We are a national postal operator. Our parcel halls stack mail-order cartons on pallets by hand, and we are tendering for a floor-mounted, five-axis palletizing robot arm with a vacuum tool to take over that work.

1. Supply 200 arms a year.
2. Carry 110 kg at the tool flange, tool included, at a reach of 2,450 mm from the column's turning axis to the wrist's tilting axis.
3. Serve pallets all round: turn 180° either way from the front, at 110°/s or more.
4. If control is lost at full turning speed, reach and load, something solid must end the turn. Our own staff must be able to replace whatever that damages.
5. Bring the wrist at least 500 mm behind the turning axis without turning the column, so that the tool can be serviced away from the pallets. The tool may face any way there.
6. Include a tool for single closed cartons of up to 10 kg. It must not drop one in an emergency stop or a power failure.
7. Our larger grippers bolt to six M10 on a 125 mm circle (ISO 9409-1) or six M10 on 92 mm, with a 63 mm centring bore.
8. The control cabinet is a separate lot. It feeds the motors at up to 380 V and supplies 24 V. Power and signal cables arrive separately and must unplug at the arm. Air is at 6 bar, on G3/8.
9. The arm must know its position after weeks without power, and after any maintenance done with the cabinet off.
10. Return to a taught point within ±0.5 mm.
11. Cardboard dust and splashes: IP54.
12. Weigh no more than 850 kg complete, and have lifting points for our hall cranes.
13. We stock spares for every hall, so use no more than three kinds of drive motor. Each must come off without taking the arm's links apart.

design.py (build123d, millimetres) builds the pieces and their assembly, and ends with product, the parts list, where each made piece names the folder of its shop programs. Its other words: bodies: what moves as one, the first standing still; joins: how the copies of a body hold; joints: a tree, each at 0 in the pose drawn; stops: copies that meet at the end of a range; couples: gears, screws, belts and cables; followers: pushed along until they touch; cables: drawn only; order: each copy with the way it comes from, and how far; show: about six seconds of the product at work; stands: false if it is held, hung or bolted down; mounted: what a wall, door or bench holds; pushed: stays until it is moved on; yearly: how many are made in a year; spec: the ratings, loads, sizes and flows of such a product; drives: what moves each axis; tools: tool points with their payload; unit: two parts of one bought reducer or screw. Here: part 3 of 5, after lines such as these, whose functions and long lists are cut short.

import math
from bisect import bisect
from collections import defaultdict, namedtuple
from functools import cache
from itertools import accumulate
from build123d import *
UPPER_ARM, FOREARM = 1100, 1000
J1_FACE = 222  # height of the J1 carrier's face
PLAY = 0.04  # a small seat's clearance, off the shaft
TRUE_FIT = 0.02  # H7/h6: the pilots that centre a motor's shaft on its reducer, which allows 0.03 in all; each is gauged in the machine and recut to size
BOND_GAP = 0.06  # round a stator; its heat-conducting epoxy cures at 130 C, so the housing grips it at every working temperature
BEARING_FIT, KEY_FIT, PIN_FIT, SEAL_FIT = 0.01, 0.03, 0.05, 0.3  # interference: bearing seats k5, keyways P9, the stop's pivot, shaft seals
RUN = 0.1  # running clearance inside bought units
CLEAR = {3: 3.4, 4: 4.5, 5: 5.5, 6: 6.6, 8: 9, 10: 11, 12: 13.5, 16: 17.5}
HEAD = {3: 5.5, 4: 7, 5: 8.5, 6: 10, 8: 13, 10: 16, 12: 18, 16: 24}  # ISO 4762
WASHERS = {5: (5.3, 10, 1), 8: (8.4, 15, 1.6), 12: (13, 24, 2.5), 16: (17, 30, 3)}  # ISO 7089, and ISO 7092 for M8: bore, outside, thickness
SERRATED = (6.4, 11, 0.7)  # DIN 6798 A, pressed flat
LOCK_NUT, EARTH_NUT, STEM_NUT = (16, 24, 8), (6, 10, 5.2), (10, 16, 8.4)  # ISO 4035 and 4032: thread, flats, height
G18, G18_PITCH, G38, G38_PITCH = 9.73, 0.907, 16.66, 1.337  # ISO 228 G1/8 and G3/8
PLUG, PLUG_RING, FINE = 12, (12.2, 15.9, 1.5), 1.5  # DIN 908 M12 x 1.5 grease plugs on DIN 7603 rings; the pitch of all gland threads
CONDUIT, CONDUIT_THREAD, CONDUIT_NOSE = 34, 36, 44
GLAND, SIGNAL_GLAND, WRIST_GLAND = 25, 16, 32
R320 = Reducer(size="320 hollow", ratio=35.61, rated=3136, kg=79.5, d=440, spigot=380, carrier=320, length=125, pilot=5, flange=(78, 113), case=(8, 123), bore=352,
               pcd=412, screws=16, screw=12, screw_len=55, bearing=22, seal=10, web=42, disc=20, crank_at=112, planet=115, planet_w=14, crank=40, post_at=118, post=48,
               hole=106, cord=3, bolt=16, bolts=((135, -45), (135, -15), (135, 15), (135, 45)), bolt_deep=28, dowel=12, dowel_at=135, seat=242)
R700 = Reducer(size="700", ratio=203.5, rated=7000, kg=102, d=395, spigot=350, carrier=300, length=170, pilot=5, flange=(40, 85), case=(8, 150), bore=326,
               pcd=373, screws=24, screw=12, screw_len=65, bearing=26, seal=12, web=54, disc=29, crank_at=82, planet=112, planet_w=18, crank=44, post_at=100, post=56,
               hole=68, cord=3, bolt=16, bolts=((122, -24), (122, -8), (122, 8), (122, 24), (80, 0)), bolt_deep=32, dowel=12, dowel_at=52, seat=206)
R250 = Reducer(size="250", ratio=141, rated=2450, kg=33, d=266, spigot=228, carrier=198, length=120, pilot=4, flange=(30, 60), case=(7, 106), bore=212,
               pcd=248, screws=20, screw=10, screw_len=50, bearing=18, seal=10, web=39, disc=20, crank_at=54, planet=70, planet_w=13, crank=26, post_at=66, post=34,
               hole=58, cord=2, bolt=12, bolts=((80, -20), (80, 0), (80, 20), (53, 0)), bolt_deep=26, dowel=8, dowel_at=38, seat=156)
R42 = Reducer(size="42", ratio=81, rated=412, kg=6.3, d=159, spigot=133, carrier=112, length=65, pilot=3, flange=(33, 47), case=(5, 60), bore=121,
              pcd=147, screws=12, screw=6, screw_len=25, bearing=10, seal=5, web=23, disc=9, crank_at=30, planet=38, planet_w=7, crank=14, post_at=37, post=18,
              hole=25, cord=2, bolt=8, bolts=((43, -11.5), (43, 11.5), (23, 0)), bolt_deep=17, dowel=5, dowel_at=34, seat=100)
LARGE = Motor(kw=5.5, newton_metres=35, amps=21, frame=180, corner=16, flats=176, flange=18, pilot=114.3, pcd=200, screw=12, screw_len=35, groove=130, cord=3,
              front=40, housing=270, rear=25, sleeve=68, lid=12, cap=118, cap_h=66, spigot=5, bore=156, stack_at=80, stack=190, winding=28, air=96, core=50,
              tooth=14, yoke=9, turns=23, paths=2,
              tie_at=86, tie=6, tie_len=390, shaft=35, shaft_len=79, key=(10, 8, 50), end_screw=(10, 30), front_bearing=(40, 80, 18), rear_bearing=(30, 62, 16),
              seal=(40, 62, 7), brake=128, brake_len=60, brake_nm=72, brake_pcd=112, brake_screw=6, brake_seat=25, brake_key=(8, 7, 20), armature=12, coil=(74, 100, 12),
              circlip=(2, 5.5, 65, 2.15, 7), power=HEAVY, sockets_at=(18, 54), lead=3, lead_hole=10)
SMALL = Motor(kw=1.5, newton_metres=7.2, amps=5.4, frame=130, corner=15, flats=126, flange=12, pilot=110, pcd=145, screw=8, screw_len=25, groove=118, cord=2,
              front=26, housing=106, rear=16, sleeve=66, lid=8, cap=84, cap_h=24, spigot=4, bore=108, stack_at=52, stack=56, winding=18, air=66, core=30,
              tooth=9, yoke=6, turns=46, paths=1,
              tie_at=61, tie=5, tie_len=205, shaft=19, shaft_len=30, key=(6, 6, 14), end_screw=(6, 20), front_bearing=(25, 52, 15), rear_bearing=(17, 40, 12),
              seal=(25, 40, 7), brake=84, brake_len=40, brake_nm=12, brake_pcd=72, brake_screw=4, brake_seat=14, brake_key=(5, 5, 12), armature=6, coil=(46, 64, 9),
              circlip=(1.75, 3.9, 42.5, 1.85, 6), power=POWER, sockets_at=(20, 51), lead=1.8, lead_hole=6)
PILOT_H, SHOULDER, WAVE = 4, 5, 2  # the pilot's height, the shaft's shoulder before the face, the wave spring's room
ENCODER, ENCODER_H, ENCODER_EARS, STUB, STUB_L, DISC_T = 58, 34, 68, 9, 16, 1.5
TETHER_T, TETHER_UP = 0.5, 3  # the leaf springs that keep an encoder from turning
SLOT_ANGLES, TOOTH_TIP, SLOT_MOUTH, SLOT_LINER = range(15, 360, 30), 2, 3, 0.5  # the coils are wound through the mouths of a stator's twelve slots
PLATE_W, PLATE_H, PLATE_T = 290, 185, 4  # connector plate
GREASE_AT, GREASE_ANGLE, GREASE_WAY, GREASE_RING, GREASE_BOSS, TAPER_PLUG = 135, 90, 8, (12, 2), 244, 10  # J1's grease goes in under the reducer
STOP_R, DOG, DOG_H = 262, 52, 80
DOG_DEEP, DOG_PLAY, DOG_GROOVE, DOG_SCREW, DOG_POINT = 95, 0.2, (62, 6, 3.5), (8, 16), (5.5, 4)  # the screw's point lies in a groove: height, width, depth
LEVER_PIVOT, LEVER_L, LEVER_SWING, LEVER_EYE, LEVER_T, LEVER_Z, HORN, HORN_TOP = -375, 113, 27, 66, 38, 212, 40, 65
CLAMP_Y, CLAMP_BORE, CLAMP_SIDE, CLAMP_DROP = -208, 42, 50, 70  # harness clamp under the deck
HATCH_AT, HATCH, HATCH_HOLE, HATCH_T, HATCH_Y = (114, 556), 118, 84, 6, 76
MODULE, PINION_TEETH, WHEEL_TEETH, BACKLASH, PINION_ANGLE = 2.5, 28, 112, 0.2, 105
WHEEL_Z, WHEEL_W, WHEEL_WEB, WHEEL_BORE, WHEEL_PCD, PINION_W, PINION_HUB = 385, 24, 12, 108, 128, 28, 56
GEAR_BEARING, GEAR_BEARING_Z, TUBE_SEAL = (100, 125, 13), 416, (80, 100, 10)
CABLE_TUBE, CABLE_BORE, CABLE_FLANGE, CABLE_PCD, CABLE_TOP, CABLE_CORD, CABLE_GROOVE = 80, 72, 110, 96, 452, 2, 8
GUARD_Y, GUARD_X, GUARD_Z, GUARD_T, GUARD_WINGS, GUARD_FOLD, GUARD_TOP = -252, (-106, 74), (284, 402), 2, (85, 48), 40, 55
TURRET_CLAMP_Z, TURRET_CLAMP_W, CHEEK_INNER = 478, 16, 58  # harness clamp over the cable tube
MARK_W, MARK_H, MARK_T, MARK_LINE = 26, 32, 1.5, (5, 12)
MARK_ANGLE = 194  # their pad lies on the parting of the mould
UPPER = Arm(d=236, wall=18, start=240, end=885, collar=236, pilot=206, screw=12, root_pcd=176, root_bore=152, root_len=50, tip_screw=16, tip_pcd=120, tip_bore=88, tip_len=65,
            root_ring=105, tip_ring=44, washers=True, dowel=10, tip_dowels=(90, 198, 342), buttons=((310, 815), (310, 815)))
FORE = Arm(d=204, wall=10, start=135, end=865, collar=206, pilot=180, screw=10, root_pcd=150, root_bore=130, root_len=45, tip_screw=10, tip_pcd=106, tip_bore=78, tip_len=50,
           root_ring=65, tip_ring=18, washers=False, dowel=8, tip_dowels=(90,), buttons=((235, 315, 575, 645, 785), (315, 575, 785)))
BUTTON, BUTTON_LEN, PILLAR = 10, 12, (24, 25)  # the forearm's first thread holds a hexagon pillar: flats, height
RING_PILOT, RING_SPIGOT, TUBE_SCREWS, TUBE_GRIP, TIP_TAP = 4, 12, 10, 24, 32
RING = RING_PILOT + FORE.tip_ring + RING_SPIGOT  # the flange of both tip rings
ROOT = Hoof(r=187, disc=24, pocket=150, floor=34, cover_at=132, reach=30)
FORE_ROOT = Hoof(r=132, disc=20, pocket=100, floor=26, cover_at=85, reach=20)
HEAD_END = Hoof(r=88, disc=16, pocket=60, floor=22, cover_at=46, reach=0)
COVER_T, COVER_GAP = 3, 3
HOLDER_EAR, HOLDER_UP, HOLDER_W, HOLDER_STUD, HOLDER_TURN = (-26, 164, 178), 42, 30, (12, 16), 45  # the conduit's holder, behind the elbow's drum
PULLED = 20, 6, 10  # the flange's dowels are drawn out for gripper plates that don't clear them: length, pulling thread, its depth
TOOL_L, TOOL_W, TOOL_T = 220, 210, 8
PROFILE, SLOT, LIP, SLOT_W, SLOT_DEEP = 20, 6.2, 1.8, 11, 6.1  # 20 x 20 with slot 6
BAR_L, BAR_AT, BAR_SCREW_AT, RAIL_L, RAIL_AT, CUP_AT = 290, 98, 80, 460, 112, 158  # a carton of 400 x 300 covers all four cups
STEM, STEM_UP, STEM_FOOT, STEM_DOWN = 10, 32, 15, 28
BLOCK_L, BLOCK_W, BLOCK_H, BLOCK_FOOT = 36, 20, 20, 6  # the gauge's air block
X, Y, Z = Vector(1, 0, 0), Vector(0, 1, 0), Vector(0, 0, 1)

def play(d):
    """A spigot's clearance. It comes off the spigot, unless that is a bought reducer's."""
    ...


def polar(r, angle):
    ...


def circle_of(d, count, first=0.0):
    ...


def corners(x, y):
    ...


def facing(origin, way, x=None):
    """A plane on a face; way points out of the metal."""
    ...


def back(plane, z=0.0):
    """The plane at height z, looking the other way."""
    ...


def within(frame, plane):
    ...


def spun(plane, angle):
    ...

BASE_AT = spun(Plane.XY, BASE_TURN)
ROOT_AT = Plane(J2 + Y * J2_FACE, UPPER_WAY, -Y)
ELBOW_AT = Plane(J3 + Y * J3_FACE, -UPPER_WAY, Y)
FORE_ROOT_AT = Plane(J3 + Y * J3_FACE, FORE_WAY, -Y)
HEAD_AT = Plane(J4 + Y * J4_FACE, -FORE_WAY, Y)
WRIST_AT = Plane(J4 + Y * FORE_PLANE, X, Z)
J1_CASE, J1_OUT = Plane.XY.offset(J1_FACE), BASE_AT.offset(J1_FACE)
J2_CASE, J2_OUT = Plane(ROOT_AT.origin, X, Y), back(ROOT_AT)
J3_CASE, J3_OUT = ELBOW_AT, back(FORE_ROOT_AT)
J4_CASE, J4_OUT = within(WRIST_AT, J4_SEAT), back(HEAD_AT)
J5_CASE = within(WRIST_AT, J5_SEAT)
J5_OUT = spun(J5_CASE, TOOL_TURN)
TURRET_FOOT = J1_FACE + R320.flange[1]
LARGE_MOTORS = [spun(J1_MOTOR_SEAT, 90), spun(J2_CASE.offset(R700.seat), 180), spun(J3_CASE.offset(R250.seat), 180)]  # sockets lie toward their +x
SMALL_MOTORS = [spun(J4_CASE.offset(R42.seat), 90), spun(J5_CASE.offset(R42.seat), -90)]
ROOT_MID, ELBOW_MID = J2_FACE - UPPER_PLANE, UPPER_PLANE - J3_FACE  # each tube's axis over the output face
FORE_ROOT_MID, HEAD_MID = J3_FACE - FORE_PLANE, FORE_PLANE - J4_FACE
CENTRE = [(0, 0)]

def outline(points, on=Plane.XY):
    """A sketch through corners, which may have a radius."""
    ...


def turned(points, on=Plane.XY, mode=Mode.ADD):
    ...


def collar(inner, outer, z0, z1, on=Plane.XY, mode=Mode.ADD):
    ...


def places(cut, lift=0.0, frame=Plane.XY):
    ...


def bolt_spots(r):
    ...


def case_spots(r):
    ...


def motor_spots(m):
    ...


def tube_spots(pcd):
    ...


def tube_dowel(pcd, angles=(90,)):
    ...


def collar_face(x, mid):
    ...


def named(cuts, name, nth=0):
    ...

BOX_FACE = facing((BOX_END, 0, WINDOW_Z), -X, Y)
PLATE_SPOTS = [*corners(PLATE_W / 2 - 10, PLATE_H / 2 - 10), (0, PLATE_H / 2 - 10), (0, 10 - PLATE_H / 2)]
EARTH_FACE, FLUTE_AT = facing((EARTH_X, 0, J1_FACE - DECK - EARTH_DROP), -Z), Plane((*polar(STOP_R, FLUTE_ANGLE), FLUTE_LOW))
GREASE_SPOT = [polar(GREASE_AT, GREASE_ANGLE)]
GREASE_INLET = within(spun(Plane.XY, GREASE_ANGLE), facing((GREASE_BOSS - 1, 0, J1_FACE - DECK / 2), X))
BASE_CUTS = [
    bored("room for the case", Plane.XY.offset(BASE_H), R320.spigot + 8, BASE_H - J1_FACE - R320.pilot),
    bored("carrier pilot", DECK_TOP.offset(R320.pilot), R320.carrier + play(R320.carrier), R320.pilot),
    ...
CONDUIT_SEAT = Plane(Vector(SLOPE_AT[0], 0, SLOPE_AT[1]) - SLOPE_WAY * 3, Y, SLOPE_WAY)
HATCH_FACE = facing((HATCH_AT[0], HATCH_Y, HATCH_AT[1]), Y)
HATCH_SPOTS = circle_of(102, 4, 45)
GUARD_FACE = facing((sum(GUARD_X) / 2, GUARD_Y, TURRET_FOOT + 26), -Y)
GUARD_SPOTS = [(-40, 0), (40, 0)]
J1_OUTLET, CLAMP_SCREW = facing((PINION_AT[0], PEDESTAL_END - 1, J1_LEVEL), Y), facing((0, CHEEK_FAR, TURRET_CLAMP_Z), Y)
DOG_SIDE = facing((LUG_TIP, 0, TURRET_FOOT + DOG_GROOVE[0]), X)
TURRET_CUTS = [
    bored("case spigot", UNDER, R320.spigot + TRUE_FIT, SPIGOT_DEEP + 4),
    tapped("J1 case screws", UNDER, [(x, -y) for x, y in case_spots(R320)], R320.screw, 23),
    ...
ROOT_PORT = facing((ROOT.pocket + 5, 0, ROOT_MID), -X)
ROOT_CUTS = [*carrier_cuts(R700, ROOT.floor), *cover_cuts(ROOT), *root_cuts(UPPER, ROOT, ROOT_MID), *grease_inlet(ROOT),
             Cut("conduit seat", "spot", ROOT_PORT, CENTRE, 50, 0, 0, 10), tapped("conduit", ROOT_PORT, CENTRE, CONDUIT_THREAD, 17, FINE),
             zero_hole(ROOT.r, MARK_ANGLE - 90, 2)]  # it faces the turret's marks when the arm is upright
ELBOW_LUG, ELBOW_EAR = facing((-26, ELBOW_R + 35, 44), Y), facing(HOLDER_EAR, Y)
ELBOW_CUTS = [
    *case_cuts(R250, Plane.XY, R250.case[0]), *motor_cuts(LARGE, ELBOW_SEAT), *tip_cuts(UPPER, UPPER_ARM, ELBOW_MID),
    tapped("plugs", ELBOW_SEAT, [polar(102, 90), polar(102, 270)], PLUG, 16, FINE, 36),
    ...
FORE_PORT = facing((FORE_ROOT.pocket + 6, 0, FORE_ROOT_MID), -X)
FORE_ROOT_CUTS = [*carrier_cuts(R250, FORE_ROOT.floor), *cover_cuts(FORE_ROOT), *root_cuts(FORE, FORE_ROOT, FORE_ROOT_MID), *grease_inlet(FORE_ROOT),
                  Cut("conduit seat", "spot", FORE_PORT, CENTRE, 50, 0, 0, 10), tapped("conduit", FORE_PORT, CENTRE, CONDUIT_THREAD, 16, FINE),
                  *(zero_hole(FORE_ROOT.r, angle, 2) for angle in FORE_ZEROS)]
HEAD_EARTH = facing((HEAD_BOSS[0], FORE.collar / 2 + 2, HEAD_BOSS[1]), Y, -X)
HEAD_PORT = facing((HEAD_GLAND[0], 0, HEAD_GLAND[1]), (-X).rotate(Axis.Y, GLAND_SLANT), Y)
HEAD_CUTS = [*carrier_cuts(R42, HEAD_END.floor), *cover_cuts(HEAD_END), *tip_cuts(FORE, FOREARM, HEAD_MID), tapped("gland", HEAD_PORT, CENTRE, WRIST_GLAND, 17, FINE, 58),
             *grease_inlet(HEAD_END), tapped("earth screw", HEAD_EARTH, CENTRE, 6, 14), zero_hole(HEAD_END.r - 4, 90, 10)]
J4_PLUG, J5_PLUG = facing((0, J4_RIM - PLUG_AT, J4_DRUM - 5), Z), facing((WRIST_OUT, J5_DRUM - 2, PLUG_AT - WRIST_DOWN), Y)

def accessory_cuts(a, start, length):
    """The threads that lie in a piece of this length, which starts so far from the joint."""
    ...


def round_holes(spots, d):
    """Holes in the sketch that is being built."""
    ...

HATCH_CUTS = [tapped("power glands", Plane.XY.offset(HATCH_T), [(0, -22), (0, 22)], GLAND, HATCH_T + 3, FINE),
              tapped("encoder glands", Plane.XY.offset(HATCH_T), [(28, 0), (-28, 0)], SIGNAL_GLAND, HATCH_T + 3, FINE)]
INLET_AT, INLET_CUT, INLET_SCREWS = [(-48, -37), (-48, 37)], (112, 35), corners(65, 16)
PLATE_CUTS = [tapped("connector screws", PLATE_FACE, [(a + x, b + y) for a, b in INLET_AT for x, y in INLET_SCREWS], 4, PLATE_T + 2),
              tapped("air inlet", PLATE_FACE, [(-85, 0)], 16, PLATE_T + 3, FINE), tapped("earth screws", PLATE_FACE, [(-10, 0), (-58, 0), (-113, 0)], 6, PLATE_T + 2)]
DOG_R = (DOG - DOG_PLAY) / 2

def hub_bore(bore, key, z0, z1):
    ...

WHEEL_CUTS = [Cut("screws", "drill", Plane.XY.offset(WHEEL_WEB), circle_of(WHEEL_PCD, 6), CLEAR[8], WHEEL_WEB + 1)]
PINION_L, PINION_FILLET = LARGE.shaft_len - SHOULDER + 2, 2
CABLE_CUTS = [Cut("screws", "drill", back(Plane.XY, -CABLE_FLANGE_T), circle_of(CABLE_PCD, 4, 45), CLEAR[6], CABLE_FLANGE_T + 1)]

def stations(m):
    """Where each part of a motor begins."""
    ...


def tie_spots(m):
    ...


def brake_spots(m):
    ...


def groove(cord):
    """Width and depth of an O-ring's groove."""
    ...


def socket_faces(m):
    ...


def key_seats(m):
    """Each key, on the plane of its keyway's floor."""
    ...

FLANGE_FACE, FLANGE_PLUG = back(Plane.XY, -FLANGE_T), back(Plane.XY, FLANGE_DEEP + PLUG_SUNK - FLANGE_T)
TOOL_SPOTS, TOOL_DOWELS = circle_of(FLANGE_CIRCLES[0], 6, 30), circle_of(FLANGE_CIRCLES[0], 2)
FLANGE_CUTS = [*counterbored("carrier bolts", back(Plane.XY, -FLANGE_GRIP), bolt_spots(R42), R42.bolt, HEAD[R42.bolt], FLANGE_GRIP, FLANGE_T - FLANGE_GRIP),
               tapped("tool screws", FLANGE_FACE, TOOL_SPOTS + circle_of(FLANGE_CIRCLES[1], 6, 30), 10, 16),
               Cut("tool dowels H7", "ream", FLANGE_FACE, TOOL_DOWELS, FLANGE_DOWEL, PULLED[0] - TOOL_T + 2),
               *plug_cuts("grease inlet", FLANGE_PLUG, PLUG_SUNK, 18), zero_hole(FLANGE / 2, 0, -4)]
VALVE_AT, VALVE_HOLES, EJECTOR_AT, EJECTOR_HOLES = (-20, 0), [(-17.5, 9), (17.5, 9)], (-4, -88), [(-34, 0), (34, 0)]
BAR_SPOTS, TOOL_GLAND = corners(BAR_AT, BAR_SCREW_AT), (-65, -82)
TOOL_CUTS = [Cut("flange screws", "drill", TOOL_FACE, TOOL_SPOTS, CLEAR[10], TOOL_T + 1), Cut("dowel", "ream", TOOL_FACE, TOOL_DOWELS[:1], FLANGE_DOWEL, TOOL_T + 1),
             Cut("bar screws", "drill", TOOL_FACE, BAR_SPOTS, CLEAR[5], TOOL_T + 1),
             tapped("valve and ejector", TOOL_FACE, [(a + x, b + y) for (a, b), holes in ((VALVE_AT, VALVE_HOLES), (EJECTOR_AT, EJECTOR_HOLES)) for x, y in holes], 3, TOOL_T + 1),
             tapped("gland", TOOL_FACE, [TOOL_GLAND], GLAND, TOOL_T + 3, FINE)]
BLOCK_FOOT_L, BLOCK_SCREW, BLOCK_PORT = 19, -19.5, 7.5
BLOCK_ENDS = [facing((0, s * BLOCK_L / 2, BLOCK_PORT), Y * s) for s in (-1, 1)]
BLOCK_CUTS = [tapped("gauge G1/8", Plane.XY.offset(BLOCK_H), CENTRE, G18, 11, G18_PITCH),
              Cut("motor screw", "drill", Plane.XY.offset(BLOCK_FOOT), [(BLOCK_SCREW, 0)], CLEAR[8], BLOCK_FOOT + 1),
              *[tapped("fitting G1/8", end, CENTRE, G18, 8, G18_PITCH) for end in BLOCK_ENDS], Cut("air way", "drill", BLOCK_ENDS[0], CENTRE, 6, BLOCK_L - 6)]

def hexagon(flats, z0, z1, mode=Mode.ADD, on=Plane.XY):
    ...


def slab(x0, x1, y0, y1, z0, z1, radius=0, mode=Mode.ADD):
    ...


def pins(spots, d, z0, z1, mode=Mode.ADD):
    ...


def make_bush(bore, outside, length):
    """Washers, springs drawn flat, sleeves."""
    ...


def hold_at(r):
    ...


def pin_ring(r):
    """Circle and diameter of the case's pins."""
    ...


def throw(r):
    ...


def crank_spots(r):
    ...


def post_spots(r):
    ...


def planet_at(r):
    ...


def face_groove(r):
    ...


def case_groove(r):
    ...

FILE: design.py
@cache
def make_reducer_carrier(r):
    seat, pilot, (width, deep) = r.bore / 2 - r.bearing, r.carrier / 2, groove(r.cord)
    shoulder = r.web - r.bearing - 1 - RUN
    with BuildPart() as carrier:
        turned([(r.hole / 2, 0), (pilot - 0.5, 0), (pilot, 0.5), (pilot, shoulder), (seat, shoulder), (seat, r.web), (r.hole / 2, r.web)])  # output flange
        collar(r.hole, 2 * seat, hold_at(r), r.length)  # hold flange
        pins(post_spots(r), r.post, r.web, hold_at(r))
        if r is R320:
            collar(CABLE_TUBE + play(CABLE_TUBE), r.hole, 0, 16)
            collar(0, GEAR_BEARING[1], r.length - GEAR_BEARING[2], r.length, mode=Mode.SUBTRACT)
            pins(CABLE_CUTS[0].spots, 6, 0, 12, Mode.SUBTRACT)
            pins(crank_spots(r), r.crank + RUN, 12, r.length, Mode.SUBTRACT)
            pins(GREASE_SPOT, GREASE_WAY, 0, r.web, Mode.SUBTRACT)
        else:
            pins(crank_spots(r), r.planet + 3, 0, r.planet_w + 4, Mode.SUBTRACT)
            pins(crank_spots(r), r.crank + RUN, 0, r.length, Mode.SUBTRACT)
        collar(face_groove(r) - width, face_groove(r) + width, 0, deep, mode=Mode.SUBTRACT)
        pins(bolt_spots(r), r.bolt, 0, r.bolt_deep, Mode.SUBTRACT)
        pins([(r.dowel_at, 0)], r.dowel, 0, r.dowel + 1, Mode.SUBTRACT)
    return carrier.part


@cache
def make_main_bearing(r):
    """An angular contact ball bearing."""
    a, w = r.bore / 2 - r.bearing + RUN / 2, r.bearing
    with BuildPart() as bearing:
        turned([(a, 0), (a + 0.3 * w, 0), (a + 0.5 * w, 0.2 * w), (a + 0.7 * w, 0), (r.bore / 2, 0), (r.bore / 2, w), (a + 0.7 * w, w), (a + 0.5 * w, 0.8 * w), (a + 0.3 * w, w), (a, w)])
    return bearing.part


@cache
def make_cycloid_disc(r):
    circle, pin = pin_ring(r)
    with BuildPart() as disc:
        with BuildSketch():
            Circle((circle - pin) / 2 - throw(r) - 0.3)
            round_holes(CENTRE, r.hole + 2 * throw(r) + 1)
            round_holes(crank_spots(r), r.crank + 6 + RUN)
            round_holes(post_spots(r), r.post + 2 * throw(r) + 1)
        extrude(amount=r.disc)
    return disc.part


@cache
def make_crankshaft(r):
    """With its planet gear and both eccentrics."""
    first, last = (12, planet_at(r)) if r is R320 else (planet_at(r), r.length - 2)
    with BuildPart() as crank:
        collar(0, r.crank, first, last)
        collar(0, r.planet, planet_at(r), planet_at(r) + r.planet_w)
        pins([(throw(r), 0)], r.crank + 6, r.web + 0.5, r.web + 1 + r.disc)
        pins([(-throw(r), 0)], r.crank + 6, r.web + 2 + r.disc, hold_at(r) - 0.5)
    return crank.part


def sun(r):
    return 2 * r.crank_at - r.planet - 1


END_GRIP = 7  # from a shaft's end to the head of its screw


@cache
def make_input_gear(r, m):
    end, top, screw = r.seat - m.shaft_len, r.seat - SHOULDER, m.end_screw[0]
    with BuildPart() as gear:
        turned([(0, 2), (sun(r) / 2, 2), (sun(r) / 2, r.planet_w + 4), (sun(r) / 2 - 1, r.planet_w + 5), (sun(r) / 2 - 1, end - 4),
                (m.shaft / 2 + 8, end - 4), (m.shaft / 2 + 8, top), (0, top)])
        hub_bore(m.shaft, m.key, end - 1, top)
        collar(0, CLEAR[screw], 0, end, mode=Mode.SUBTRACT)
        collar(0, HEAD[screw] + 1.5, 0, end - END_GRIP, mode=Mode.SUBTRACT)
    return gear.part


@cache
def make_centre_pinion():
    """The hollow input of the J1 reducer, which carries the centre wheel."""
    r, seat, wheel, bearing = R320, GEAR_BEARING[0] / 2, WHEEL_Z - J1_FACE, GEAR_BEARING_Z - J1_FACE
    low, top, hub = r.length - GEAR_BEARING[2], bearing + GEAR_BEARING[2], (WHEEL_BORE - TRUE_FIT) / 2
    with BuildPart() as pinion:
        turned([(42, low), (seat, low), (seat, r.length + 1), (sun(r) / 2, r.length + 1), (sun(r) / 2, wheel - 12), (73, wheel - 12), (73, wheel), (hub, wheel), (hub, bearing - 1),
                (hub - 1, bearing), (seat + BEARING_FIT / 2, bearing), (seat + BEARING_FIT / 2, top - 0.5), (seat - 0.5, top), (42, top)])
        pins(WHEEL_CUTS[0].spots, 8, wheel - 12, wheel, Mode.SUBTRACT)
    return pinion.part


# ================================================================ bought: the motors' active parts
def stator_slot(m, angle, liner=0, on=Plane.XY):
    """The room between two teeth with parallel sides, inside its liner."""
    radii = m.air / 2 + TOOTH_TIP + liner, m.bore / 2 - m.yoke - liner
    flank = [(r, SLOT_ANGLES.step / 2 - math.degrees(math.asin((m.tooth / 2 + liner) / r))) for r in radii]
    return outline([*(polar(r, angle - half) for r, half in flank), *(polar(r, angle + half) for r, half in flank[::-1])], on)

@cache
def make_stator(m):
    """A stack of insulated laminations, drawn as one body"""
    with BuildPart() as stack:
        with BuildSketch(Plane.XY.offset(m.stack_at)):
            Circle((m.bore - BOND_GAP) / 2)
            round_holes(CENTRE, m.air)
            add([stator_slot(m, angle) for angle in SLOT_ANGLES], mode=Mode.SUBTRACT)
            with PolarLocations((m.air + TOOTH_TIP) / 2, len(SLOT_ANGLES), SLOT_ANGLES.start):
                Rectangle(2 * TOOTH_TIP, SLOT_MOUTH, mode=Mode.SUBTRACT)
        extrude(amount=m.stack)
    return stack.part


@cache
def make_winding(m):
    a, b, z0, z1 = m.air / 2 + TOOTH_TIP, m.bore / 2 - m.yoke, m.stack_at, m.stack_at + m.stack
    with BuildPart() as winding:
        turned([(a, z0), (b, z0), (b, z0 - m.winding, 4), (a, z0 - m.winding, 4)])
        turned([(a, z1), (b, z1), (b, z1 + m.winding, 4), (a, z1 + m.winding, 4)])
        for angle in SLOT_ANGLES:
            extrude(stator_slot(m, angle, SLOT_LINER, Plane.XY.offset(z0)), amount=m.stack, dir=Z)
    return winding.part


@cache
def make_magnet_rotor(m):
    """Ten surface magnets on a steel core."""
    with BuildPart() as rotor:
        with BuildSketch(Plane.XY.offset(m.stack_at)):
            Circle(m.air / 2 - 0.8)
            round_holes(CENTRE, m.core)
            with PolarLocations(m.air / 2 - 0.8, 10, 18):
                Rectangle(7, 3, mode=Mode.SUBTRACT)
        extrude(amount=m.stack)
    return rotor.part


def make_wave_spring(outside):
    """It is 3.2 high when free, and preloads both bearings of its shaft."""
    return make_bush(outside - 9, outside - 1, WAVE)  # drawn without its waves


def brake_stack(m):
    """Heights of the flange, the disc and the armature, and the hub's diameter."""
    disc = 0.25 * m.brake_len
    return 0.1 * m.brake_len, disc, disc + m.armature, m.brake_seat + 14


@cache
def make_brake(m):
    """The springs in its outer pole, which press the armature on the disc, are left out"""
    (flange, disc, armature, hub), (bore, outside, behind) = brake_stack(m), m.coil
    with BuildPart() as brake:
        collar(hub + 3, m.brake, 0, flange)
        collar(hub + 3, m.brake, disc, armature - 0.3)
        collar(hub + 3, m.brake, armature, m.brake_len)
        pins(brake_spots(m), CLEAR[m.brake_screw] + 4, flange, armature)
        collar(bore, outside, armature, m.brake_len - behind, mode=Mode.SUBTRACT)  # room of the coil
        pins(brake_spots(m), CLEAR[m.brake_screw], 0, m.brake_len, Mode.SUBTRACT)
        pins(circle_of(ENCODER_EARS, 2), 3, m.brake_len - 8, m.brake_len, Mode.SUBTRACT)
    return brake.part


@cache
def make_brake_coil(m):
    (_, _, armature, _), (bore, outside, behind) = brake_stack(m), m.coil
    with BuildPart() as coil:
        collar(bore, outside, armature + 1, m.brake_len - behind)
    return coil.part


@cache
def make_brake_disc(m):
    flange, disc, _, hub = brake_stack(m)
    with BuildPart() as rotor:
        collar(0, hub, 2, m.brake_key[2] + 8)
        collar(0, m.brake_pcd - CLEAR[m.brake_screw] - 6, flange + RUN, disc - RUN)
        hub_bore(m.brake_seat, m.brake_key, 0, m.brake_len)
    return rotor.part


ENCODER_ACCESS, ENCODER_BOARD = 8, (20, 21.6)  # for the screw that clamps its hub to the shaft; the heights of its board


@cache
def make_encoder():
    """It rides on the shaft by bearings of its own, which are not drawn; two leaf springs keep it from turning."""
    knee, tip = ENCODER / 2 + 1, ENCODER_EARS / 2 + 4
    tether = [(knee - 4, TETHER_UP), (knee, TETHER_UP), (knee, TETHER_T), (tip, TETHER_T), (tip, 0), (knee - TETHER_T, 0), (knee - TETHER_T, TETHER_UP - TETHER_T), (knee - 4, TETHER_UP - TETHER_T)]
    with BuildPart() as body:
        collar(0, ENCODER, TETHER_UP, ENCODER_H)
        for side in (1, -1):
            extrude(outline([(side * x, z) for x, z in tether], Plane.XZ), amount=5, both=True)
        collar(0, ENCODER - 7, STUB_L - 2, ENCODER_H - 2, mode=Mode.SUBTRACT)
        collar(0, ENCODER - 4, *ENCODER_BOARD, mode=Mode.SUBTRACT)
        collar(0, 16 + RUN, 0, STUB_L, mode=Mode.SUBTRACT)
        collar(0, ENCODER_ACCESS, 4, ENCODER_H, mode=Mode.SUBTRACT)
        pins(circle_of(ENCODER_EARS, 2), CLEAR[3], 0, 3, Mode.SUBTRACT)
    return body.part


@cache
def make_encoder_disc():
    with BuildPart() as disc:
        collar(STUB + PLAY, 16, 0, STUB_L)
        collar(CLEAR[3], 44, STUB_L, STUB_L + DISC_T)
    return disc.part


@cache
def make_encoder_board():
    with BuildPart() as board:
        collar(ENCODER_ACCESS, ENCODER - 4, *ENCODER_BOARD)
        slab(-21, -7, -7, 7, 21.6, 23)  # counter chip
        slab(13, 21, -4, 4, 18.2, 20)  # reading head
        slab(16, 22, -7, 7, 21.6, 27)  # plug
    return board.part


# ================================================================ bought: plugs, glands, air
GLANDS = {SIGNAL_GLAND: (7, 22), GLAND: (18, 30), WRIST_GLAND: (24, 34), CONDUIT_THREAD: (29, CONDUIT_NOSE)}  # bore, length
PLUG_UP = 6


@cache
def make_socket(size):
    thread, barrel = size.thread, size.barrel
    with BuildPart() as socket:
        turned([(0, -8), (thread / 2, -8), (thread / 2, 0), (barrel / 2 + 2, 0), (barrel / 2 + 2, PLUG_UP), (barrel / 2, PLUG_UP), (barrel / 2, 20), (barrel / 2 - 2, 20),
                (barrel / 2 - 2, 9), (0, 9)])
        pins(circle_of(barrel / 2, 6), barrel / 12, 9, 18)
        slab(barrel / 2 - 3.5, barrel / 2 - 1, -1, 1, 9, 19)  # key
    return socket.part


@cache
def make_cable_plug(size):
    barrel, d, length = size.barrel, size.plug, size.length
    with BuildPart() as plug:
        turned([(barrel / 2, 0), (d / 2, 0), (d / 2, 20), (d / 2 - 2, 22), (d / 2 - 2, length - 18), (d / 3, length - 12), (d / 3, length), (0, length), (0, 14.5), (barrel / 2, 14.5)])
    return plug.part


@cache
def make_gland(thread, bore, length):
    """Cable glands and conduit fittings."""
    with BuildPart() as gland:
        collar(0, thread, -10 if thread > GLAND else -6, 0)
        hexagon(thread + 5, 0, 6)
        turned([(0, 6), (thread / 2 + 3, 6), (thread / 2 + 3, length, 3), (0, length)])
        collar(0, bore, -10, length, mode=Mode.SUBTRACT)
    return gland.part


@cache
def make_inlet():
    a, b = INLET_CUT[0] / 2, INLET_CUT[1] / 2
    with BuildPart() as inlet:
        slab(-70, 70, -21.5, 21.5, 0, 4, 4)
        slab(-a - 3, a + 3, -b - 3, b + 3, 4, 28, 4)
        slab(-a, a, -b, b, 12, 28, 2, Mode.SUBTRACT)
        slab(-a + 4, a - 4, -b + 2, b - 2, -14, 0, 2)  # the insert's terminals
        pins([(x, y) for x in range(-44, 45, 8) for y in (-8, 8)], 2.5, 12, 24)
        pins(INLET_SCREWS, CLEAR[4], 0, 4, Mode.SUBTRACT)
    return inlet.part


CLAMP_FOOT, CLAMP_W, EARTH_LUG, EARTH_REACH = 4, 24, 1, 22


@cache
def make_harness_clamp():
    ring = Plane((0, CLAMP_SIDE, CLAMP_DROP), Y, X)
    with BuildPart() as clamp:
        slab(-CLAMP_W / 2, CLAMP_W / 2, -CLAMP_W / 2, CLAMP_SIDE + CLAMP_W / 2, 0, CLAMP_FOOT)
        slab(-CLAMP_W / 2, CLAMP_W / 2, CLAMP_SIDE - 8, CLAMP_SIDE + 8, 0, CLAMP_DROP - CLAMP_BORE / 2)
        collar(CLAMP_BORE, CLAMP_BORE + 8, -CLAMP_W / 2, CLAMP_W / 2, ring)
        pins(CENTRE, CLEAR[8], 0, CLAMP_FOOT, Mode.SUBTRACT)
    return clamp.part


CLAMP_STEM = facing((0, CHEEK_INNER, 0), Y)


@cache
def make_turret_clamp():
    with BuildPart() as clamp:
        collar(CLAMP_BORE, CLAMP_BORE + 8, -TURRET_CLAMP_W / 2, TURRET_CLAMP_W / 2)
        collar(0, TURRET_CLAMP_W - 1, CLAMP_BORE / 2 + 1 - CHEEK_INNER, 0, CLAMP_STEM)
        collar(0, 8, -16, 0, CLAMP_STEM, Mode.SUBTRACT)
    return clamp.part


HOLDER_RING = Plane((0, 0, HOLDER_UP), Y, X)


@cache
def make_conduit_holder():
    with BuildPart() as holder:  # its ball joint is drawn fast
        collar(0, HOLDER_STUD[0], -HOLDER_STUD[1], 0)
        hexagon(22, 0, 6)
        turned([(0, 6), (10, 6), (10, 15, 4), (6, 15), (6, HOLDER_UP - CONDUIT / 2 - 2), (0, HOLDER_UP - CONDUIT / 2 - 2)])
        turned([(CONDUIT / 2, -HOLDER_W / 2, 2), (CONDUIT / 2 + 6, -HOLDER_W / 2, 2), (CONDUIT / 2 + 6, HOLDER_W / 2, 2), (CONDUIT / 2, HOLDER_W / 2, 2)], HOLDER_RING)
    return holder.part


@cache
def make_earth_lug():
    with BuildPart() as lug:
        collar(6.4, 12, 0, EARTH_LUG)
        slab(4, 14, -2.5, 2.5, 0, EARTH_LUG)
        collar(3.4, 5.6, 13, EARTH_REACH, Plane((0, 0, 2.9), Y, X))
    return lug.part


@cache
def make_air_inlet():
    with BuildPart() as inlet:
        hexagon(22, 0, 18)
        collar(0, 16, -22, 0)
        collar(0, G38, 6, 18, mode=Mode.SUBTRACT)
        collar(0, 6, -22, 6, mode=Mode.SUBTRACT)
    return inlet.part


@cache
def make_fitting():
    with BuildPart() as fitting:
        collar(0, G18, -6, 0)
        hexagon(13, 0, 5)
        collar(0, 11.8, 5, 19)
        collar(0, 6, 2, 19, mode=Mode.SUBTRACT)
        collar(0, 4.5, -6, 2, mode=Mode.SUBTRACT)
    return fitting.part


ELBOW_UP, ELBOW_REACH = 12, 19


@cache
def make_air_elbow():
    arm = Plane((0, 0, ELBOW_UP), Y, X)
    with BuildPart() as elbow:
        collar(0, 5, -4, 0)
        hexagon(10, 0, 5)
        collar(0, 9, 5, ELBOW_UP)
        collar(0, 11, -6, ELBOW_REACH, arm)
        collar(0, 6, -2, ELBOW_REACH, arm, Mode.SUBTRACT)
        collar(0, 2.6, -4, ELBOW_UP, mode=Mode.SUBTRACT)
    return elbow.part


CUP_BARB = [(4, -9), (6.5, -9), (6.5, -10), (4, -12.5)]  # the cup's collar snaps in behind it


@cache
def make_cup_fitting():
    with BuildPart() as fitting:
        collar(0, G18, 0, 7.5)
        hexagon(14, -5, 0)
        turned([(0, -5), (4, -5), *CUP_BARB, (0, CUP_BARB[-1][1])])
        collar(0, 4, CUP_BARB[-1][1], 7.5, mode=Mode.SUBTRACT)
    return fitting.part


@cache
def make_cup():
    with BuildPart() as cup:
        turned([(3.85, -5), (10, -5), (10, -11), (22, -13), (30, -18.3), (30, -19), (20, -15.3), (3.85, -15.3), *((r - 0.15, z) for r, z in CUP_BARB[::-1])])  # stretched over its nipple
    return cup.part


VALVE_PORTS = [facing((0, 13.5, 9), Y), facing((-10, -13.5, 9), -Y), facing((6, -13.5, 9), -Y)]  # supply, suction, blow-off
VALVE_SOCKET, VALVE_PLUG_L = facing((51, 11, 9), Y), 30


@cache
def make_valve():
    with BuildPart() as valve:
        slab(-27, 34, -13.5, 13.5, 0, 18, 1)
        slab(34, 68, -11, 11, 0, 18, 3)  # both coils
        collar(0, 8, 0, 7, VALVE_SOCKET)
        for port in VALVE_PORTS:
            collar(0, G18, -8, 0, port, Mode.SUBTRACT)
        collar(0, 6, -14, 14, Plane((0, 0, 9), Y, X), Mode.SUBTRACT)  # the spools' bore
        for port in VALVE_PORTS:
            collar(0, 4, -13, 0, port, Mode.SUBTRACT)
        pins(VALVE_HOLES, 3.3, 0, 18, Mode.SUBTRACT)
    return valve.part


@cache
def make_valve_plug():
    with BuildPart() as plug:
        turned([(4, 0), (5.5, 0), (5.5, 8), (6, 9), (6, VALVE_PLUG_L), (0, VALVE_PLUG_L), (0, 7.5), (4, 7.5)])
    return plug.part


VACUUM_SWITCH = facing((24, 16, 18), Z)
EJECTOR_IN, EJECTOR_BLOW, EJECTOR_EXHAUST = facing((-26, 10, 9), Y), facing((-10, 10, 9), Y), facing((26, -10, 9), -Y)
EJECTOR_PORTS = [facing((x, 0, 18), Z) for x in (-21, -7, 7, 21)]


@cache
def make_ejector():
    with BuildPart() as ejector:
        slab(-40, 40, -10, 10, 0, 18, 2)
        slab(14, 34, 10, 22, 0, 18)  # vacuum switch
        for port in [EJECTOR_IN, EJECTOR_BLOW, EJECTOR_EXHAUST, *EJECTOR_PORTS]:
            collar(0, 6, -10, 0, port, Mode.SUBTRACT)
        collar(0, 7, -28, 28, Plane((0, 0, 9), Y, X), Mode.SUBTRACT)  # nozzle chamber
        pins(EJECTOR_HOLES, 3.3, 0, 18, Mode.SUBTRACT)
    return ejector.part


GAUGE_FACE = facing((0, -16.5, 26), -Y)


@cache
def make_gauge():
    with BuildPart() as gauge:
        collar(0, G18, -8, 0)
        slab(-7, 7, -7, 7, 0, 8)
        turned([(0, -26), (19.5, -26, 2), (19.5, 0, 1), (16, 0), (16, -4), (0, -4)], GAUGE_FACE)
        extrude(outline([(-1.5, 1.5), (-2, -2), (1.5, -1.5), (10, 10)], GAUGE_FACE.offset(-4)), amount=1.5, dir=-Y)  # pointer
        collar(0, 3, -8, 0, mode=Mode.SUBTRACT)
    return gauge.part


# ================================================================ where each copy sits, and the step that puts it there
PLACES, BODIES, JOINS = defaultdict(list), defaultdict(list), []


def xyz(v):
    return [round(c, 4) + 0.0 for c in Vector(v)]


def fit(name, body, *spots):
    """Places copies of a piece on a body, and gives their names."""
    first = len(PLACES[name])
    PLACES[name] += [spot.location if isinstance(spot, Plane) else spot for spot in spots]
    copies = [f"{name}-{k + 1}" for k in range(first, len(PLACES[name]))]
    BODIES[body] += copies
    return copies


def join(copies, other, how):
    JOINS.extend([copy, other[0], how] for copy in copies)
    return copies


def put(copies, way=None, travel=0):
    return {"put": copies} if way is None else {"put": copies, "from": xyz(way), "travel": travel}


def aside(name, steps, way=None, travel=0):
    return [{"group": name, "steps": steps}, put(["@" + name], way, travel)]


def row(plane, spots):
    return [plane.location * Pos(x, y) for x, y in spots]


def driven_in(name, body, spots, travel):
    return put(fit(name, body, *spots), Plane(spots[0]).z_dir, travel)


def screws(d, length, body, spots, more=0, head="Screw"):
    return driven_in(f"{head} M{d}x{length}", body, spots, length + d + more)


def washered(d, length, body, spots, more=0):
    return [driven_in(f"Washer M{d}", body, spots, length + more), screws(d, length, body, [at * Pos(0, 0, WASHERS[d][2]) for at in spots], more)]


def dowels(d, length, body, spots, into, more=0):
    """Pins that are pressed in by half their length."""
    copies = fit(f"Dowel {d}x{length}", body, *[at * Pos(0, 0, -length / 2) for at in spots])
    return put(join(copies, into, "press"), Plane(spots[0]).z_dir, length + more)


def bearing(sizes, frame, outer_body, inner_body):
    code = BEARINGS[sizes]
    return fit(f"Bearing {code} outer", outer_body, frame), fit(f"Bearing {code} inner", inner_body, frame)


BEARINGS = {LARGE.front_bearing: "6208", LARGE.rear_bearing: "6206", SMALL.front_bearing: "6205", SMALL.rear_bearing: "6203", GEAR_BEARING: "6820"}
SIZE = {LARGE: "Large", SMALL: "Small", R320: "J1", R700: "J2", R250: "J3", R42: "Wrist"}
MOTORS = {"J1": (LARGE, LARGE_MOTORS[0], "turret"), "J2": (LARGE, LARGE_MOTORS[1], "turret"), "J3": (LARGE, LARGE_MOTORS[2], "upper arm"),
          "J4": (SMALL, SMALL_MOTORS[0], "wrist"), "J5": (SMALL, SMALL_MOTORS[1], "wrist")}
ACTIVE, INPUTS, CRANKS = {}, {}, {}


def motor(axis):
    """A motor, built on the bench with its input gear, and pushed onto its seat."""
    (m, on, body), rotor = MOTORS[axis], axis + " rotor"
    at, size, up, far = stations(m), SIZE[m], on.z_dir, stations(m).end + m.shaft_len
    shield, housing, rear, sleeve, cap = (fit(f"{size} {name}", body, on) for name in ("front shield", "motor housing", "rear shield", "brake sleeve", "encoder cap"))
    shaft = fit(f"{size} motor shaft", rotor, on)
    magnets, stator = join(fit(f"{size} magnet rotor", rotor, on), shaft, "glue"), join(fit(f"{size} stator", body, on), housing, "glue")
    front_outer, front_inner = bearing(m.front_bearing, on.offset(at.bearing), body, rotor)
    rear_outer, rear_inner = bearing(m.rear_bearing, on.offset(at.rear_bearing), body, rotor)
    join(front_inner + rear_inner, shaft, "press")
    key, brake_key = (join(fit("Key {}x{}x{}".format(*sizes), rotor, within(on, floor)), shaft, "press") for sizes, floor in key_seats(m))
    brake = [*fit(f"{size} brake", body, on.offset(at.brake)), *fit(f"{size} brake coil", body, on.offset(at.brake)), *fit(f"{size} brake disc", rotor, on.offset(at.brake))]
    encoder = [*fit("Encoder", body, on.offset(at.encoder)), *fit("Encoder board", body, on.offset(at.encoder)), *fit("Encoder disc", rotor, on.offset(at.encoder))]
    power, signal = (within(on, face) for face in socket_faces(m))
    if axis == "J1":
        foot = on.offset(-SHOULDER - PINION_L)
        gear = fit("Pinion", rotor, foot)
        drive = [put(gear, -up, 90), put(fit("Pinion washer", rotor, foot.offset(-5)), -up, 10)]
    else:
        r = {"J2": R700, "J3": R250}.get(axis, R42)
        gear = fit(f"{SIZE[r]} input gear", rotor, on.offset(-r.seat))
        drive = [put(gear, -up, 90)]
    ACTIVE[axis], INPUTS[axis] = stator + magnets, gear
    steps = [
        put(shield), put(join(fit(f"{size} shaft seal", body, back(on, at.seal + m.seal[2])), shield, "press"), up, 50),
        put(fit(f"{size} wave spring", body, on.offset(at.bearing - WAVE)), up, 50),
        *aside(axis + " stator", [put(housing), put(stator + fit(f"{size} winding", body, on), up, far)], up, far),
        *aside(rotor, [put(rear), put(rear_outer + rear_inner, -up, 40), put(join(fit(f"{size} circlip", body, on.offset(at.rear_bearing - m.circlip[0])), rear, "snap"), -up, 20),
                       *aside(axis + " shaft", [put(shaft), put(magnets, up, far), put(front_outer + front_inner, -up, far)], -up, far), put(brake_key, on.x_dir, 20)], up, far),
        put(brake, up, 100), screws(m.brake_screw, m.brake_len + 10, body, row(on.offset(at.encoder), brake_spots(m))), put(encoder, up, 30),
        screws(3, 6, body, row(on.offset(at.encoder + TETHER_T), circle_of(ENCODER_EARS, 2)), 40),
        screws(3, 10, rotor, [on.offset(at.encoder + STUB_L + DISC_T).location], 30, "Locking screw"), put(sleeve, up, 130),
        put(fit(f"{m.power.name} socket", body, power) + fit("Signal socket", body, signal), on.x_dir, 20), put(cap, up, 80),
        screws(m.tie, m.tie_len, body, row(on.offset(at.end), tie_spots(m)), head="Tie bolt"), put(key, on.x_dir, 100),
        put(fit(f"{size} motor O-ring", body, on.offset(groove(m.cord)[1] - m.cord / 2)), -up, 90), *drive,
        screws(*m.end_screw, rotor, [back(on, -m.shaft_len - END_GRIP).location], 130, "Locking screw")]
    spots = row(on.offset(m.flange), motor_spots(m)[axis == "J5":])  # J5's first screw goes in with the gauge block
    return [*aside(axis + " motor", steps, up, 260), screws(m.screw, m.screw_len, body, spots, far),
            put(fit(f"{m.power.name} plug", body, power.offset(PLUG_UP)) + fit("Signal plug", body, signal.offset(PLUG_UP)), on.x_dir, 30)]


def reducer(axis, r, case, case_body, out, out_body, more=()):
    """A reducer as it is sold, with the O-rings of its spigot and its face, and its carrier's dowel."""
    size = SIZE[r]
    carrier = fit(f"{size} carrier", out_body, out)
    CRANKS[axis] = fit(f"{size} crankshaft", out_body, *row(out, crank_spots(r)))
    parts = [*fit(f"{size} reducer case", case_body, case), *carrier, *CRANKS[axis], *more,
             *fit(f"{size} main bearing", case_body, case.offset(r.web - r.bearing - 1), case.offset(hold_at(r) + 1)),
             *fit(f"{size} cycloid disc", out_body, out.location * Pos(throw(r), 0, r.web + 1), out.location * Pos(-throw(r), 0, r.web + 2 + r.disc)),
             *fit(f"{size} output seal", case_body, case.offset(r.case[0]))]
    return [put(parts), {**put(fit(f"{size} case O-ring", case_body, case.offset(case_groove(r)))), "in_place": "opened"},
            put(fit(f"{size} face O-ring", out_body, out.offset(groove(r.cord)[1] - r.cord / 2)), -out.z_dir, 10),
            dowels(r.dowel, 2 * r.dowel, out_body, row(back(out), [(r.dowel_at, 0)]), carrier)]


def case_screws(r, case, body):
    return screws(r.screw, r.screw_len, body, [at * Rot(180, 0, 0) for at in row(case.offset(r.flange[0]), case_spots(r))], r.flange[0])


def closed_hoof(name, hoof, r, length, frame, body, cuts, port, fitting="Conduit fitting"):
    """The bolts of a link's carrier, the grease inlet, the cover over them, and the harness's fitting."""
    return [*washered(r.bolt, length, body, places(named(cuts, "carrier bolts"), frame=frame), 220), *plugs(body, places(named(cuts, "grease inlet"), frame=frame)),
            put(fit(name, body, frame.offset(hoof.floor)), frame.z_dir, 230),
            screws(4, 10, body, places(named(cuts, "cover screws"), COVER_T, frame), 200, "Button screw"), driven_in(fitting, body, [within(frame, port).location], 20)]


def tube_link(name, a, body, root, root_at, root_mid, tip, tip_at, tip_mid, length):
    """A tube with its welded rings between two castings."""
    first = within(root_at, collar_face(a.start, root_mid).offset(-RING_PILOT))
    last = within(tip_at, collar_face(length - a.end, tip_mid).offset(-RING_PILOT))
    way, tube_at = first.z_dir, first.offset(RING_PILOT + a.root_ring)
    tube = fit(f"{name} tube", body, tube_at)
    rings = join(fit(f"{name} root ring", body, first) + fit(f"{name} tip ring", body, last), tube, "weld")
    welds = join(fit(f"{name} weld", body, tube_at, last.offset(RING_PILOT + a.tip_ring)), tube, "weld")
    fasten = washered if a.washers else lambda *sizes: [screws(*sizes)]
    upper, lower = (places(cut, frame=first) for cut in accessory_cuts(a, a.start - RING_PILOT, a.end - a.start))
    pillar = [driven_in("Pillar", body, [upper.pop(0)], 30)] if a is FORE else []
    tip_dowels = dowels(a.dowel, 2 * a.dowel, body, [at * Rot(180, 0, 0) for at in row(last, tube_dowel(a.tip_pcd, a.tip_dowels))], rings[1:])
    return [put(tip), *aside(f"{name} weldment", [put(tube), put(rings[:1], -way, 20), put(rings[1:], way, 20), {**put(welds), "in_place": "poured"}, tip_dowels], -way, 20),
            *fasten(a.tip_screw, a.tip_len, body, row(last.offset(RING), tube_spots(a.tip_pcd)), a.end - a.start),
            *pillar, *(screws(BUTTON, BUTTON_LEN, body, spots, head="Button screw") for spots in (upper, lower)),
            dowels(a.dowel, 2 * a.dowel, body, [at * Rot(180, 0, 0) for at in row(first, tube_dowel(a.root_pcd))], rings), put(root, -way, 20),
            *fasten(a.screw, a.root_len, body, row(back(first, -TUBE_GRIP), tube_spots(a.root_pcd)), 60)]


def plugs(body, spots):
    return [driven_in("Sealing ring", body, spots, 30), driven_in("Grease plug", body, [at * Pos(0, 0, PLUG_RING[2]) for at in spots], 30)]


def marks(body, cut, frame, turn):
    spots = [at * Rot(0, 0, turn) for at in places(cut, frame=frame)]
    return [driven_in("Zero mark", body, spots, 10), screws(4, 8, body, [at * Pos(0, 0, MARK_T) for at in spots], head="Button screw")]


PANEL = within(BASE_AT, BOX_FACE)
EARTHS = [spun(back(Plane(at), -PLATE_T - EARTH_LUG), turn) for at, turn in zip(places(named(PLATE_CUTS, "earth screws"), frame=PANEL), (0, 0, 72))]  # inlet, forearm, base
BASE_EARTH = spun(within(BASE_AT, EARTH_FACE).offset(EARTH_LUG), 90)
HOLDER_AT_ELBOW = spun(within(ELBOW_AT, ELBOW_EAR), 90 - HOLDER_TURN)
FOREARM_EARTH = within(HEAD_AT, HEAD_EARTH).offset(EARTH_LUG)
WHEEL_TURN = PINION_ANGLE + 180 / WHEEL_TEETH + (PINION_ANGLE + 90) % (360 / PINION_TEETH) * PINION_TEETH / WHEEL_TEETH  # a gap faces the pinion's tooth
LEVER_AT = Plane(BASE_AT.location * Pos(LEVER_PIVOT, 0, LEVER_Z))
CLAMP_AT = spun(Plane(places(named(BASE_CUTS, "harness clamp"), frame=BASE_AT)[0]), 180)


def base_steps():
    base, lever = fit("Base", "base", BASE_AT), fit("Stop lever", "stop lever", LEVER_AT.offset(RUN))
    pivot = join(fit("Pivot pin", "base", LEVER_AT), base, "press")
    ring = places(named(BASE_CUTS, "grease way"), -GREASE_RING[1] / 4, BASE_AT)
    return [put(base), put(lever, Z, 50), put(pivot, Z, 90), driven_in("Grease way O-ring", "base", ring, 30),
            driven_in("Taper plug", "base", [within(BASE_AT, GREASE_INLET).location], 20), put(fit("Harness clamp", "base", CLAMP_AT), -Z, 220),
            screws(8, 16, "base", [CLAMP_AT.offset(CLAMP_FOOT).location], 200), driven_in("Earth lug", "base", [BASE_EARTH.offset(-EARTH_LUG).location], 200),
            driven_in("Serrated washer", "base", [BASE_EARTH.location], 200), screws(6, 12, "base", [BASE_EARTH.offset(SERRATED[2]).location], 200)]


def panel_steps():
    face, out = PANEL.offset(PLATE_T), PANEL.z_dir
    steps = [put(fit("Connector plate", "base", PANEL)), put(fit("Power inlet", "base", *row(face, INLET_AT[:1])) + fit("Signal inlet", "base", *row(face, INLET_AT[1:])), out, 30),
             screws(4, 8, "base", places(PLATE_CUTS[0], 4, PANEL), 30), driven_in("Air inlet", "base", places(PLATE_CUTS[1], frame=PANEL), 30),
             put(fit("Lock nut", "base", *places(PLATE_CUTS[1], -PLATE_T - LOCK_NUT[2], PANEL)), -out, 30),
             put(fit("Earth lug", "base", *(at.offset(-EARTH_LUG) for at in EARTHS)), -out, 10), screws(6, 12, "base", [at.location for at in EARTHS]),
             driven_in("Earth nut", "base", places(PLATE_CUTS[2], frame=PANEL), 15)]
    return [*aside("connector plate", steps, out, 60), screws(6, 12, "base", row(face, PLATE_SPOTS), head="Button screw")]


def turret_steps():
    """The turret with the J1 reducer, which is screwed in from below."""
    turret, pinion = fit("Turret", "turret", Plane.XY), fit("J1 centre pinion", "J1 gear", spun(J1_CASE, WHEEL_TURN))
    low = J1_CASE.offset(R320.length - GEAR_BEARING[2])
    low_outer, low_inner = fit("J1 centre bearing outer", "base", low), fit("J1 centre bearing inner", "J1 gear", low)
    top_outer, top_inner = bearing(GEAR_BEARING, Plane.XY.offset(GEAR_BEARING_Z), "turret", "J1 gear")
    join(top_inner, pinion, "press")
    tube = fit("Cable tube", "base", J1_OUT)
    liner = join(fit("Tube liner", "base", J1_OUT), tube, "press")
    unit = [*reducer("J1", R320, J1_CASE, "turret", J1_OUT, "base", pinion + low_outer + low_inner),
            put(fit("Centre wheel", "J1 gear", spun(Plane.XY.offset(WHEEL_Z), WHEEL_TURN)), Z, 60),
            screws(8, 20, "J1 gear", places(WHEEL_CUTS[0], frame=spun(Plane.XY.offset(WHEEL_Z), WHEEL_TURN)), 30, "Locking screw"), put(top_outer + top_inner, Z, 20),
            *aside("cable tube", [put(tube), put(liner, Z, 250), {**put(fit("Tube O-ring", "base", J1_OUT.offset(CABLE_GROOVE))), "in_place": "opened"}], -Z, 240),
            screws(6, 16, "base", places(CABLE_CUTS[0], frame=J1_OUT))]
    dog, spring = Plane((STOP_R, 0, TURRET_FOOT)), Plane.XY.offset(GEAR_BEARING_Z + GEAR_BEARING[2])
    return [put(turret), put(join(fit("Tube seal", "turret", back(spring, WAVE + TUBE_SEAL[2])), turret, "press"), -Z, 120), put(fit("Gear wave spring", "turret", spring), -Z, 120),
            *aside("J1 reducer", unit, -Z, 130), case_screws(R320, J1_CASE, "turret"), put(fit("Stop dog", "turret", dog), -Z, DOG_DEEP + 10),
            driven_in("Dog screw", "turret", [Plane((STOP_R + DOG_R - DOG_GROOVE[2] + DOG_SCREW[1], 0, DOG_SIDE.origin.Z), Y, X).location], 30)]

def shoulder_steps():
    guard, to_hatch = GUARD_FACE.offset(GUARD_T), Vector(HATCH_AT[0], 0, HATCH_AT[1] - TURRET_CLAMP_Z)
    return [{**put(fit("Turret clamp", "turret", Plane.XY.offset(TURRET_CLAMP_Z))), "path": [xyz(to_hatch), xyz(Y * 130)]},
            screws(8, 25, "turret", [CLAMP_SCREW.location], 200, "Button screw"), *motor("J1"),
            *aside("J2 reducer", reducer("J2", R700, J2_CASE, "turret", J2_OUT, "upper arm"), -Y, 180), case_screws(R700, J2_CASE, "turret"), *motor("J2"),
            *plugs("turret", [J1_OUTLET.location]), *plugs("turret", places(named(TURRET_CUTS, "J2 plugs"))),
            put(fit("Hatch", "turret", HATCH_FACE), Y, 20), screws(5, 16, "turret", row(HATCH_FACE.offset(HATCH_T), HATCH_SPOTS)),
            driven_in("Power gland", "turret", places(HATCH_CUTS[0], frame=HATCH_FACE), 20), driven_in("Encoder gland", "turret", places(HATCH_CUTS[1], frame=HATCH_FACE), 20),
            driven_in("Conduit fitting", "turret", [CONDUIT_SEAT.location], 20),
            *marks("turret", named(TURRET_CUTS, "zero marks"), Plane.XY, MARK_ANGLE - 180), put(fit("Conduit guard", "turret", GUARD_FACE), -Y, 120),
            screws(6, 12, "turret", row(guard, GUARD_SPOTS), head="Button screw")]


def upper_arm_steps():
    body = "upper arm"
    root, elbow = fit("Arm root", body, ROOT_AT), fit("Elbow", body, ELBOW_AT)
    link = tube_link("Upper", UPPER, body, root, ROOT_AT, ROOT_MID, elbow, ELBOW_AT, ELBOW_MID, UPPER_ARM)
    return [*aside(body, link, -Y, 60), *closed_hoof("Root cover", ROOT, R700, 45, ROOT_AT, body, ROOT_CUTS, ROOT_PORT),
            *aside("J3 reducer", reducer("J3", R250, J3_CASE, body, J3_OUT, "forearm"), -Y, 130), case_screws(R250, J3_CASE, body), *motor("J3"),
            *plugs(body, places(named(ELBOW_CUTS, "plugs"), frame=ELBOW_AT)), driven_in("Conduit fitting", body, places(named(ELBOW_CUTS, "conduit"), frame=ELBOW_AT), 20),
            *(driven_in(name, body, places(named(ELBOW_CUTS, name.lower()), frame=ELBOW_AT), 20) for name in ("Power gland", "Encoder gland")),
            driven_in("Conduit holder", body, [HOLDER_AT_ELBOW.location], 30), *marks(body, named(ELBOW_CUTS, "zero marks"), ELBOW_AT, 180)]


def forearm_steps():
    body = "forearm"
    root, head = fit("Forearm root", body, FORE_ROOT_AT), fit("Forearm head", body, HEAD_AT)
    link = [*tube_link("Forearm", FORE, body, root, FORE_ROOT_AT, FORE_ROOT_MID, head, HEAD_AT, HEAD_MID, FOREARM),
            driven_in("Earth lug", body, [FOREARM_EARTH.offset(-EARTH_LUG).location], 10), screws(6, 12, body, [FOREARM_EARTH.location])]
    return [*aside(body, link, -Y, 60), *closed_hoof("Forearm cover", FORE_ROOT, R250, 35, FORE_ROOT_AT, body, FORE_ROOT_CUTS, FORE_PORT)]


BLOCK_AT = Plane(spun(SMALL_MOTORS[1], 45).location * Pos(SMALL.pcd / 2 - BLOCK_SCREW, 0, SMALL.flange))
BLOCK_PORTS = [within(BLOCK_AT, end) for end in BLOCK_ENDS]


def wrist_steps():
    flange = fit("Tool flange", "flange", J5_OUT)
    steps = [put(fit("Wrist housing", "wrist", WRIST_AT)), *aside("J4 reducer", reducer("J4", R42, J4_CASE, "wrist", J4_OUT, "forearm"), Y, 80), case_screws(R42, J4_CASE, "wrist"),
             *aside("J5 reducer", reducer("J5", R42, J5_CASE, "wrist", J5_OUT, "flange"), -Z, 80), case_screws(R42, J5_CASE, "wrist"), *motor("J4"), *motor("J5"),
             *aside("air block", [put(fit("Gauge block", "wrist", BLOCK_AT)), *(driven_in("Air fitting", "wrist", [port.location], 10) for port in BLOCK_PORTS)], Z, 250),
             screws(8, 30, "wrist", places(BLOCK_CUTS[1], frame=BLOCK_AT), 220), put(fit("Gauge", "wrist", Plane(BLOCK_AT.offset(BLOCK_H).origin)), Z, 20),
             *(step for at in (J4_PLUG, J5_PLUG) for step in plugs("wrist", [within(WRIST_AT, at).location])),
             *aside("flange", [put(flange), *plugs("flange", [within(J5_OUT, FLANGE_PLUG).location])], -Z, 20),
             screws(R42.bolt, 25, "flange", places(named(FLANGE_CUTS, "carrier bolts"), frame=J5_OUT), 20)]
    return [*aside("wrist", steps, -Y, 240), *closed_hoof("Head cover", HEAD_END, R42, 25, HEAD_AT, "forearm", HEAD_CUTS, HEAD_PORT, "Gland M32")]


TOOL_AT = spun(within(J5_OUT, FLANGE_FACE), 180)
TOOL_UNDER, BAR_UNDER, RAIL_UNDER = (TOOL_AT.offset(TOOL_T + k * PROFILE) for k in range(3))
VALVE_ON, EJECTOR_ON, TOOL_PORT = (Plane(at) for at in row(TOOL_UNDER, [VALVE_AT, EJECTOR_AT, TOOL_GLAND]))
STEMS = [back(Plane(at)) for at in row(RAIL_UNDER, corners(CUP_AT, RAIL_AT))]
CUP_ELBOWS = [spun(stem.offset(STEM_UP), 180 * (x > 0)) for stem, (x, _) in zip(STEMS, corners(CUP_AT, RAIL_AT))]


def tool_steps():
    body, along, across, turn = "flange", TOOL_AT.x_dir, TOOL_AT.y_dir, Rot(0, 0, 90)
    crossings, lugs = corners(BAR_AT, RAIL_AT), [row(back(face, LIP), spots) for face, spots in ((TOOL_UNDER, BAR_SPOTS), (BAR_UNDER, corners(BAR_AT, RAIL_AT)))]
    bar_nuts, rail_nuts = fit("Slot nut", body, *[at * turn for at in lugs[0]]), fit("Slot nut", body, *lugs[1])
    bars = fit("Cross bar", body, *[at * turn for at in row(TOOL_UNDER.offset(PROFILE / 2), [(-BAR_AT, 0), (BAR_AT, 0)])])
    rails = fit("Rail", body, *row(BAR_UNDER.offset(PROFILE / 2), [(0, -RAIL_AT), (0, RAIL_AT)]))
    feet = [stem.offset(-STEM_DOWN) for stem in STEMS]
    spouts = fit("Cup fitting", body, *feet)
    cups = [join(fit("Cup", body, foot), [spout], "snap")[0] for foot, spout in zip(feet, spouts)]
    frame = [put(rails), put(rail_nuts[1:3], -along, 170), put(rail_nuts[::3], along, 170), put(bars, Z, 10), put(bar_nuts[:2], -across, 80), put(bar_nuts[2:], across, 80),
             driven_in("Flange screw", body, row(back(TOOL_UNDER), crossings), 30), put(fit("Tool plate", body, TOOL_AT), Z, 10), *washered(5, 14, body, row(back(TOOL_AT), BAR_SPOTS)),
             put(fit("Gland M25", body, TOOL_PORT), -Z, 50),
             put(fit("Cup stem", body, *STEMS), -Z, 40), put(fit("Stem nut", body, *[stem.offset(PROFILE) for stem in STEMS]), Z, 20),
             put(fit("Air elbow", body, *CUP_ELBOWS), Z, 10), put(spouts, -Z, 15), put(cups, -Z, 15),
             *aside("valve", [put(fit("Valve", body, VALVE_ON)), *(driven_in("Air fitting", body, [within(VALVE_ON, port).location], 10) for port in VALVE_PORTS)], -Z, 50),
             put(fit("Ejector", body, EJECTOR_ON), -Z, 50), screws(3, 25, body, places(TOOL_CUTS[3], 18, TOOL_AT), 20),
             driven_in("Valve plug", body, [within(VALVE_ON, VALVE_SOCKET).location], 10)]
    pulled = join(fit("Threaded dowel", body, *row(TOOL_AT.offset(TOOL_T - PULLED[0]), TOOL_DOWELS)), ["Tool flange-1"], "press")
    return [put(pulled, TOOL_AT.z_dir, PULLED[0]), *aside("tool", frame, -Z, 30), screws(10, 20, body, row(TOOL_UNDER, TOOL_SPOTS), 30)]


ORDER = [*aside("pedestal", [*base_steps(), *aside("turret", turret_steps(), Z, 60),
                             screws(R320.bolt, 45, "base", places(named(BASE_CUTS, "carrier bolt seats"), frame=BASE_AT), 200)]),
         *panel_steps(), *shoulder_steps(), *upper_arm_steps(), *forearm_steps(), *wrist_steps(), *tool_steps()]


# ================================================================ harness
def via(body, frame, point, way=None):
    """A point of a cable's way, and its direction there, in a frame's coordinates."""
    at = frame.from_local_coords(Vector(point))
    return body, at, way and (frame.from_local_coords(Vector(point) + Vector(way)) - at).normalized()


def free(body, *points):
    return [(body, Vector(point), None) for point in points]


def through(body, port, *heights):
    """Points on the axis of a gland or plug."""
    way = math.copysign(1, heights[-1] - heights[0])
    return [via(body, port, (0, 0, z), (0, 0, way)) for z in heights]
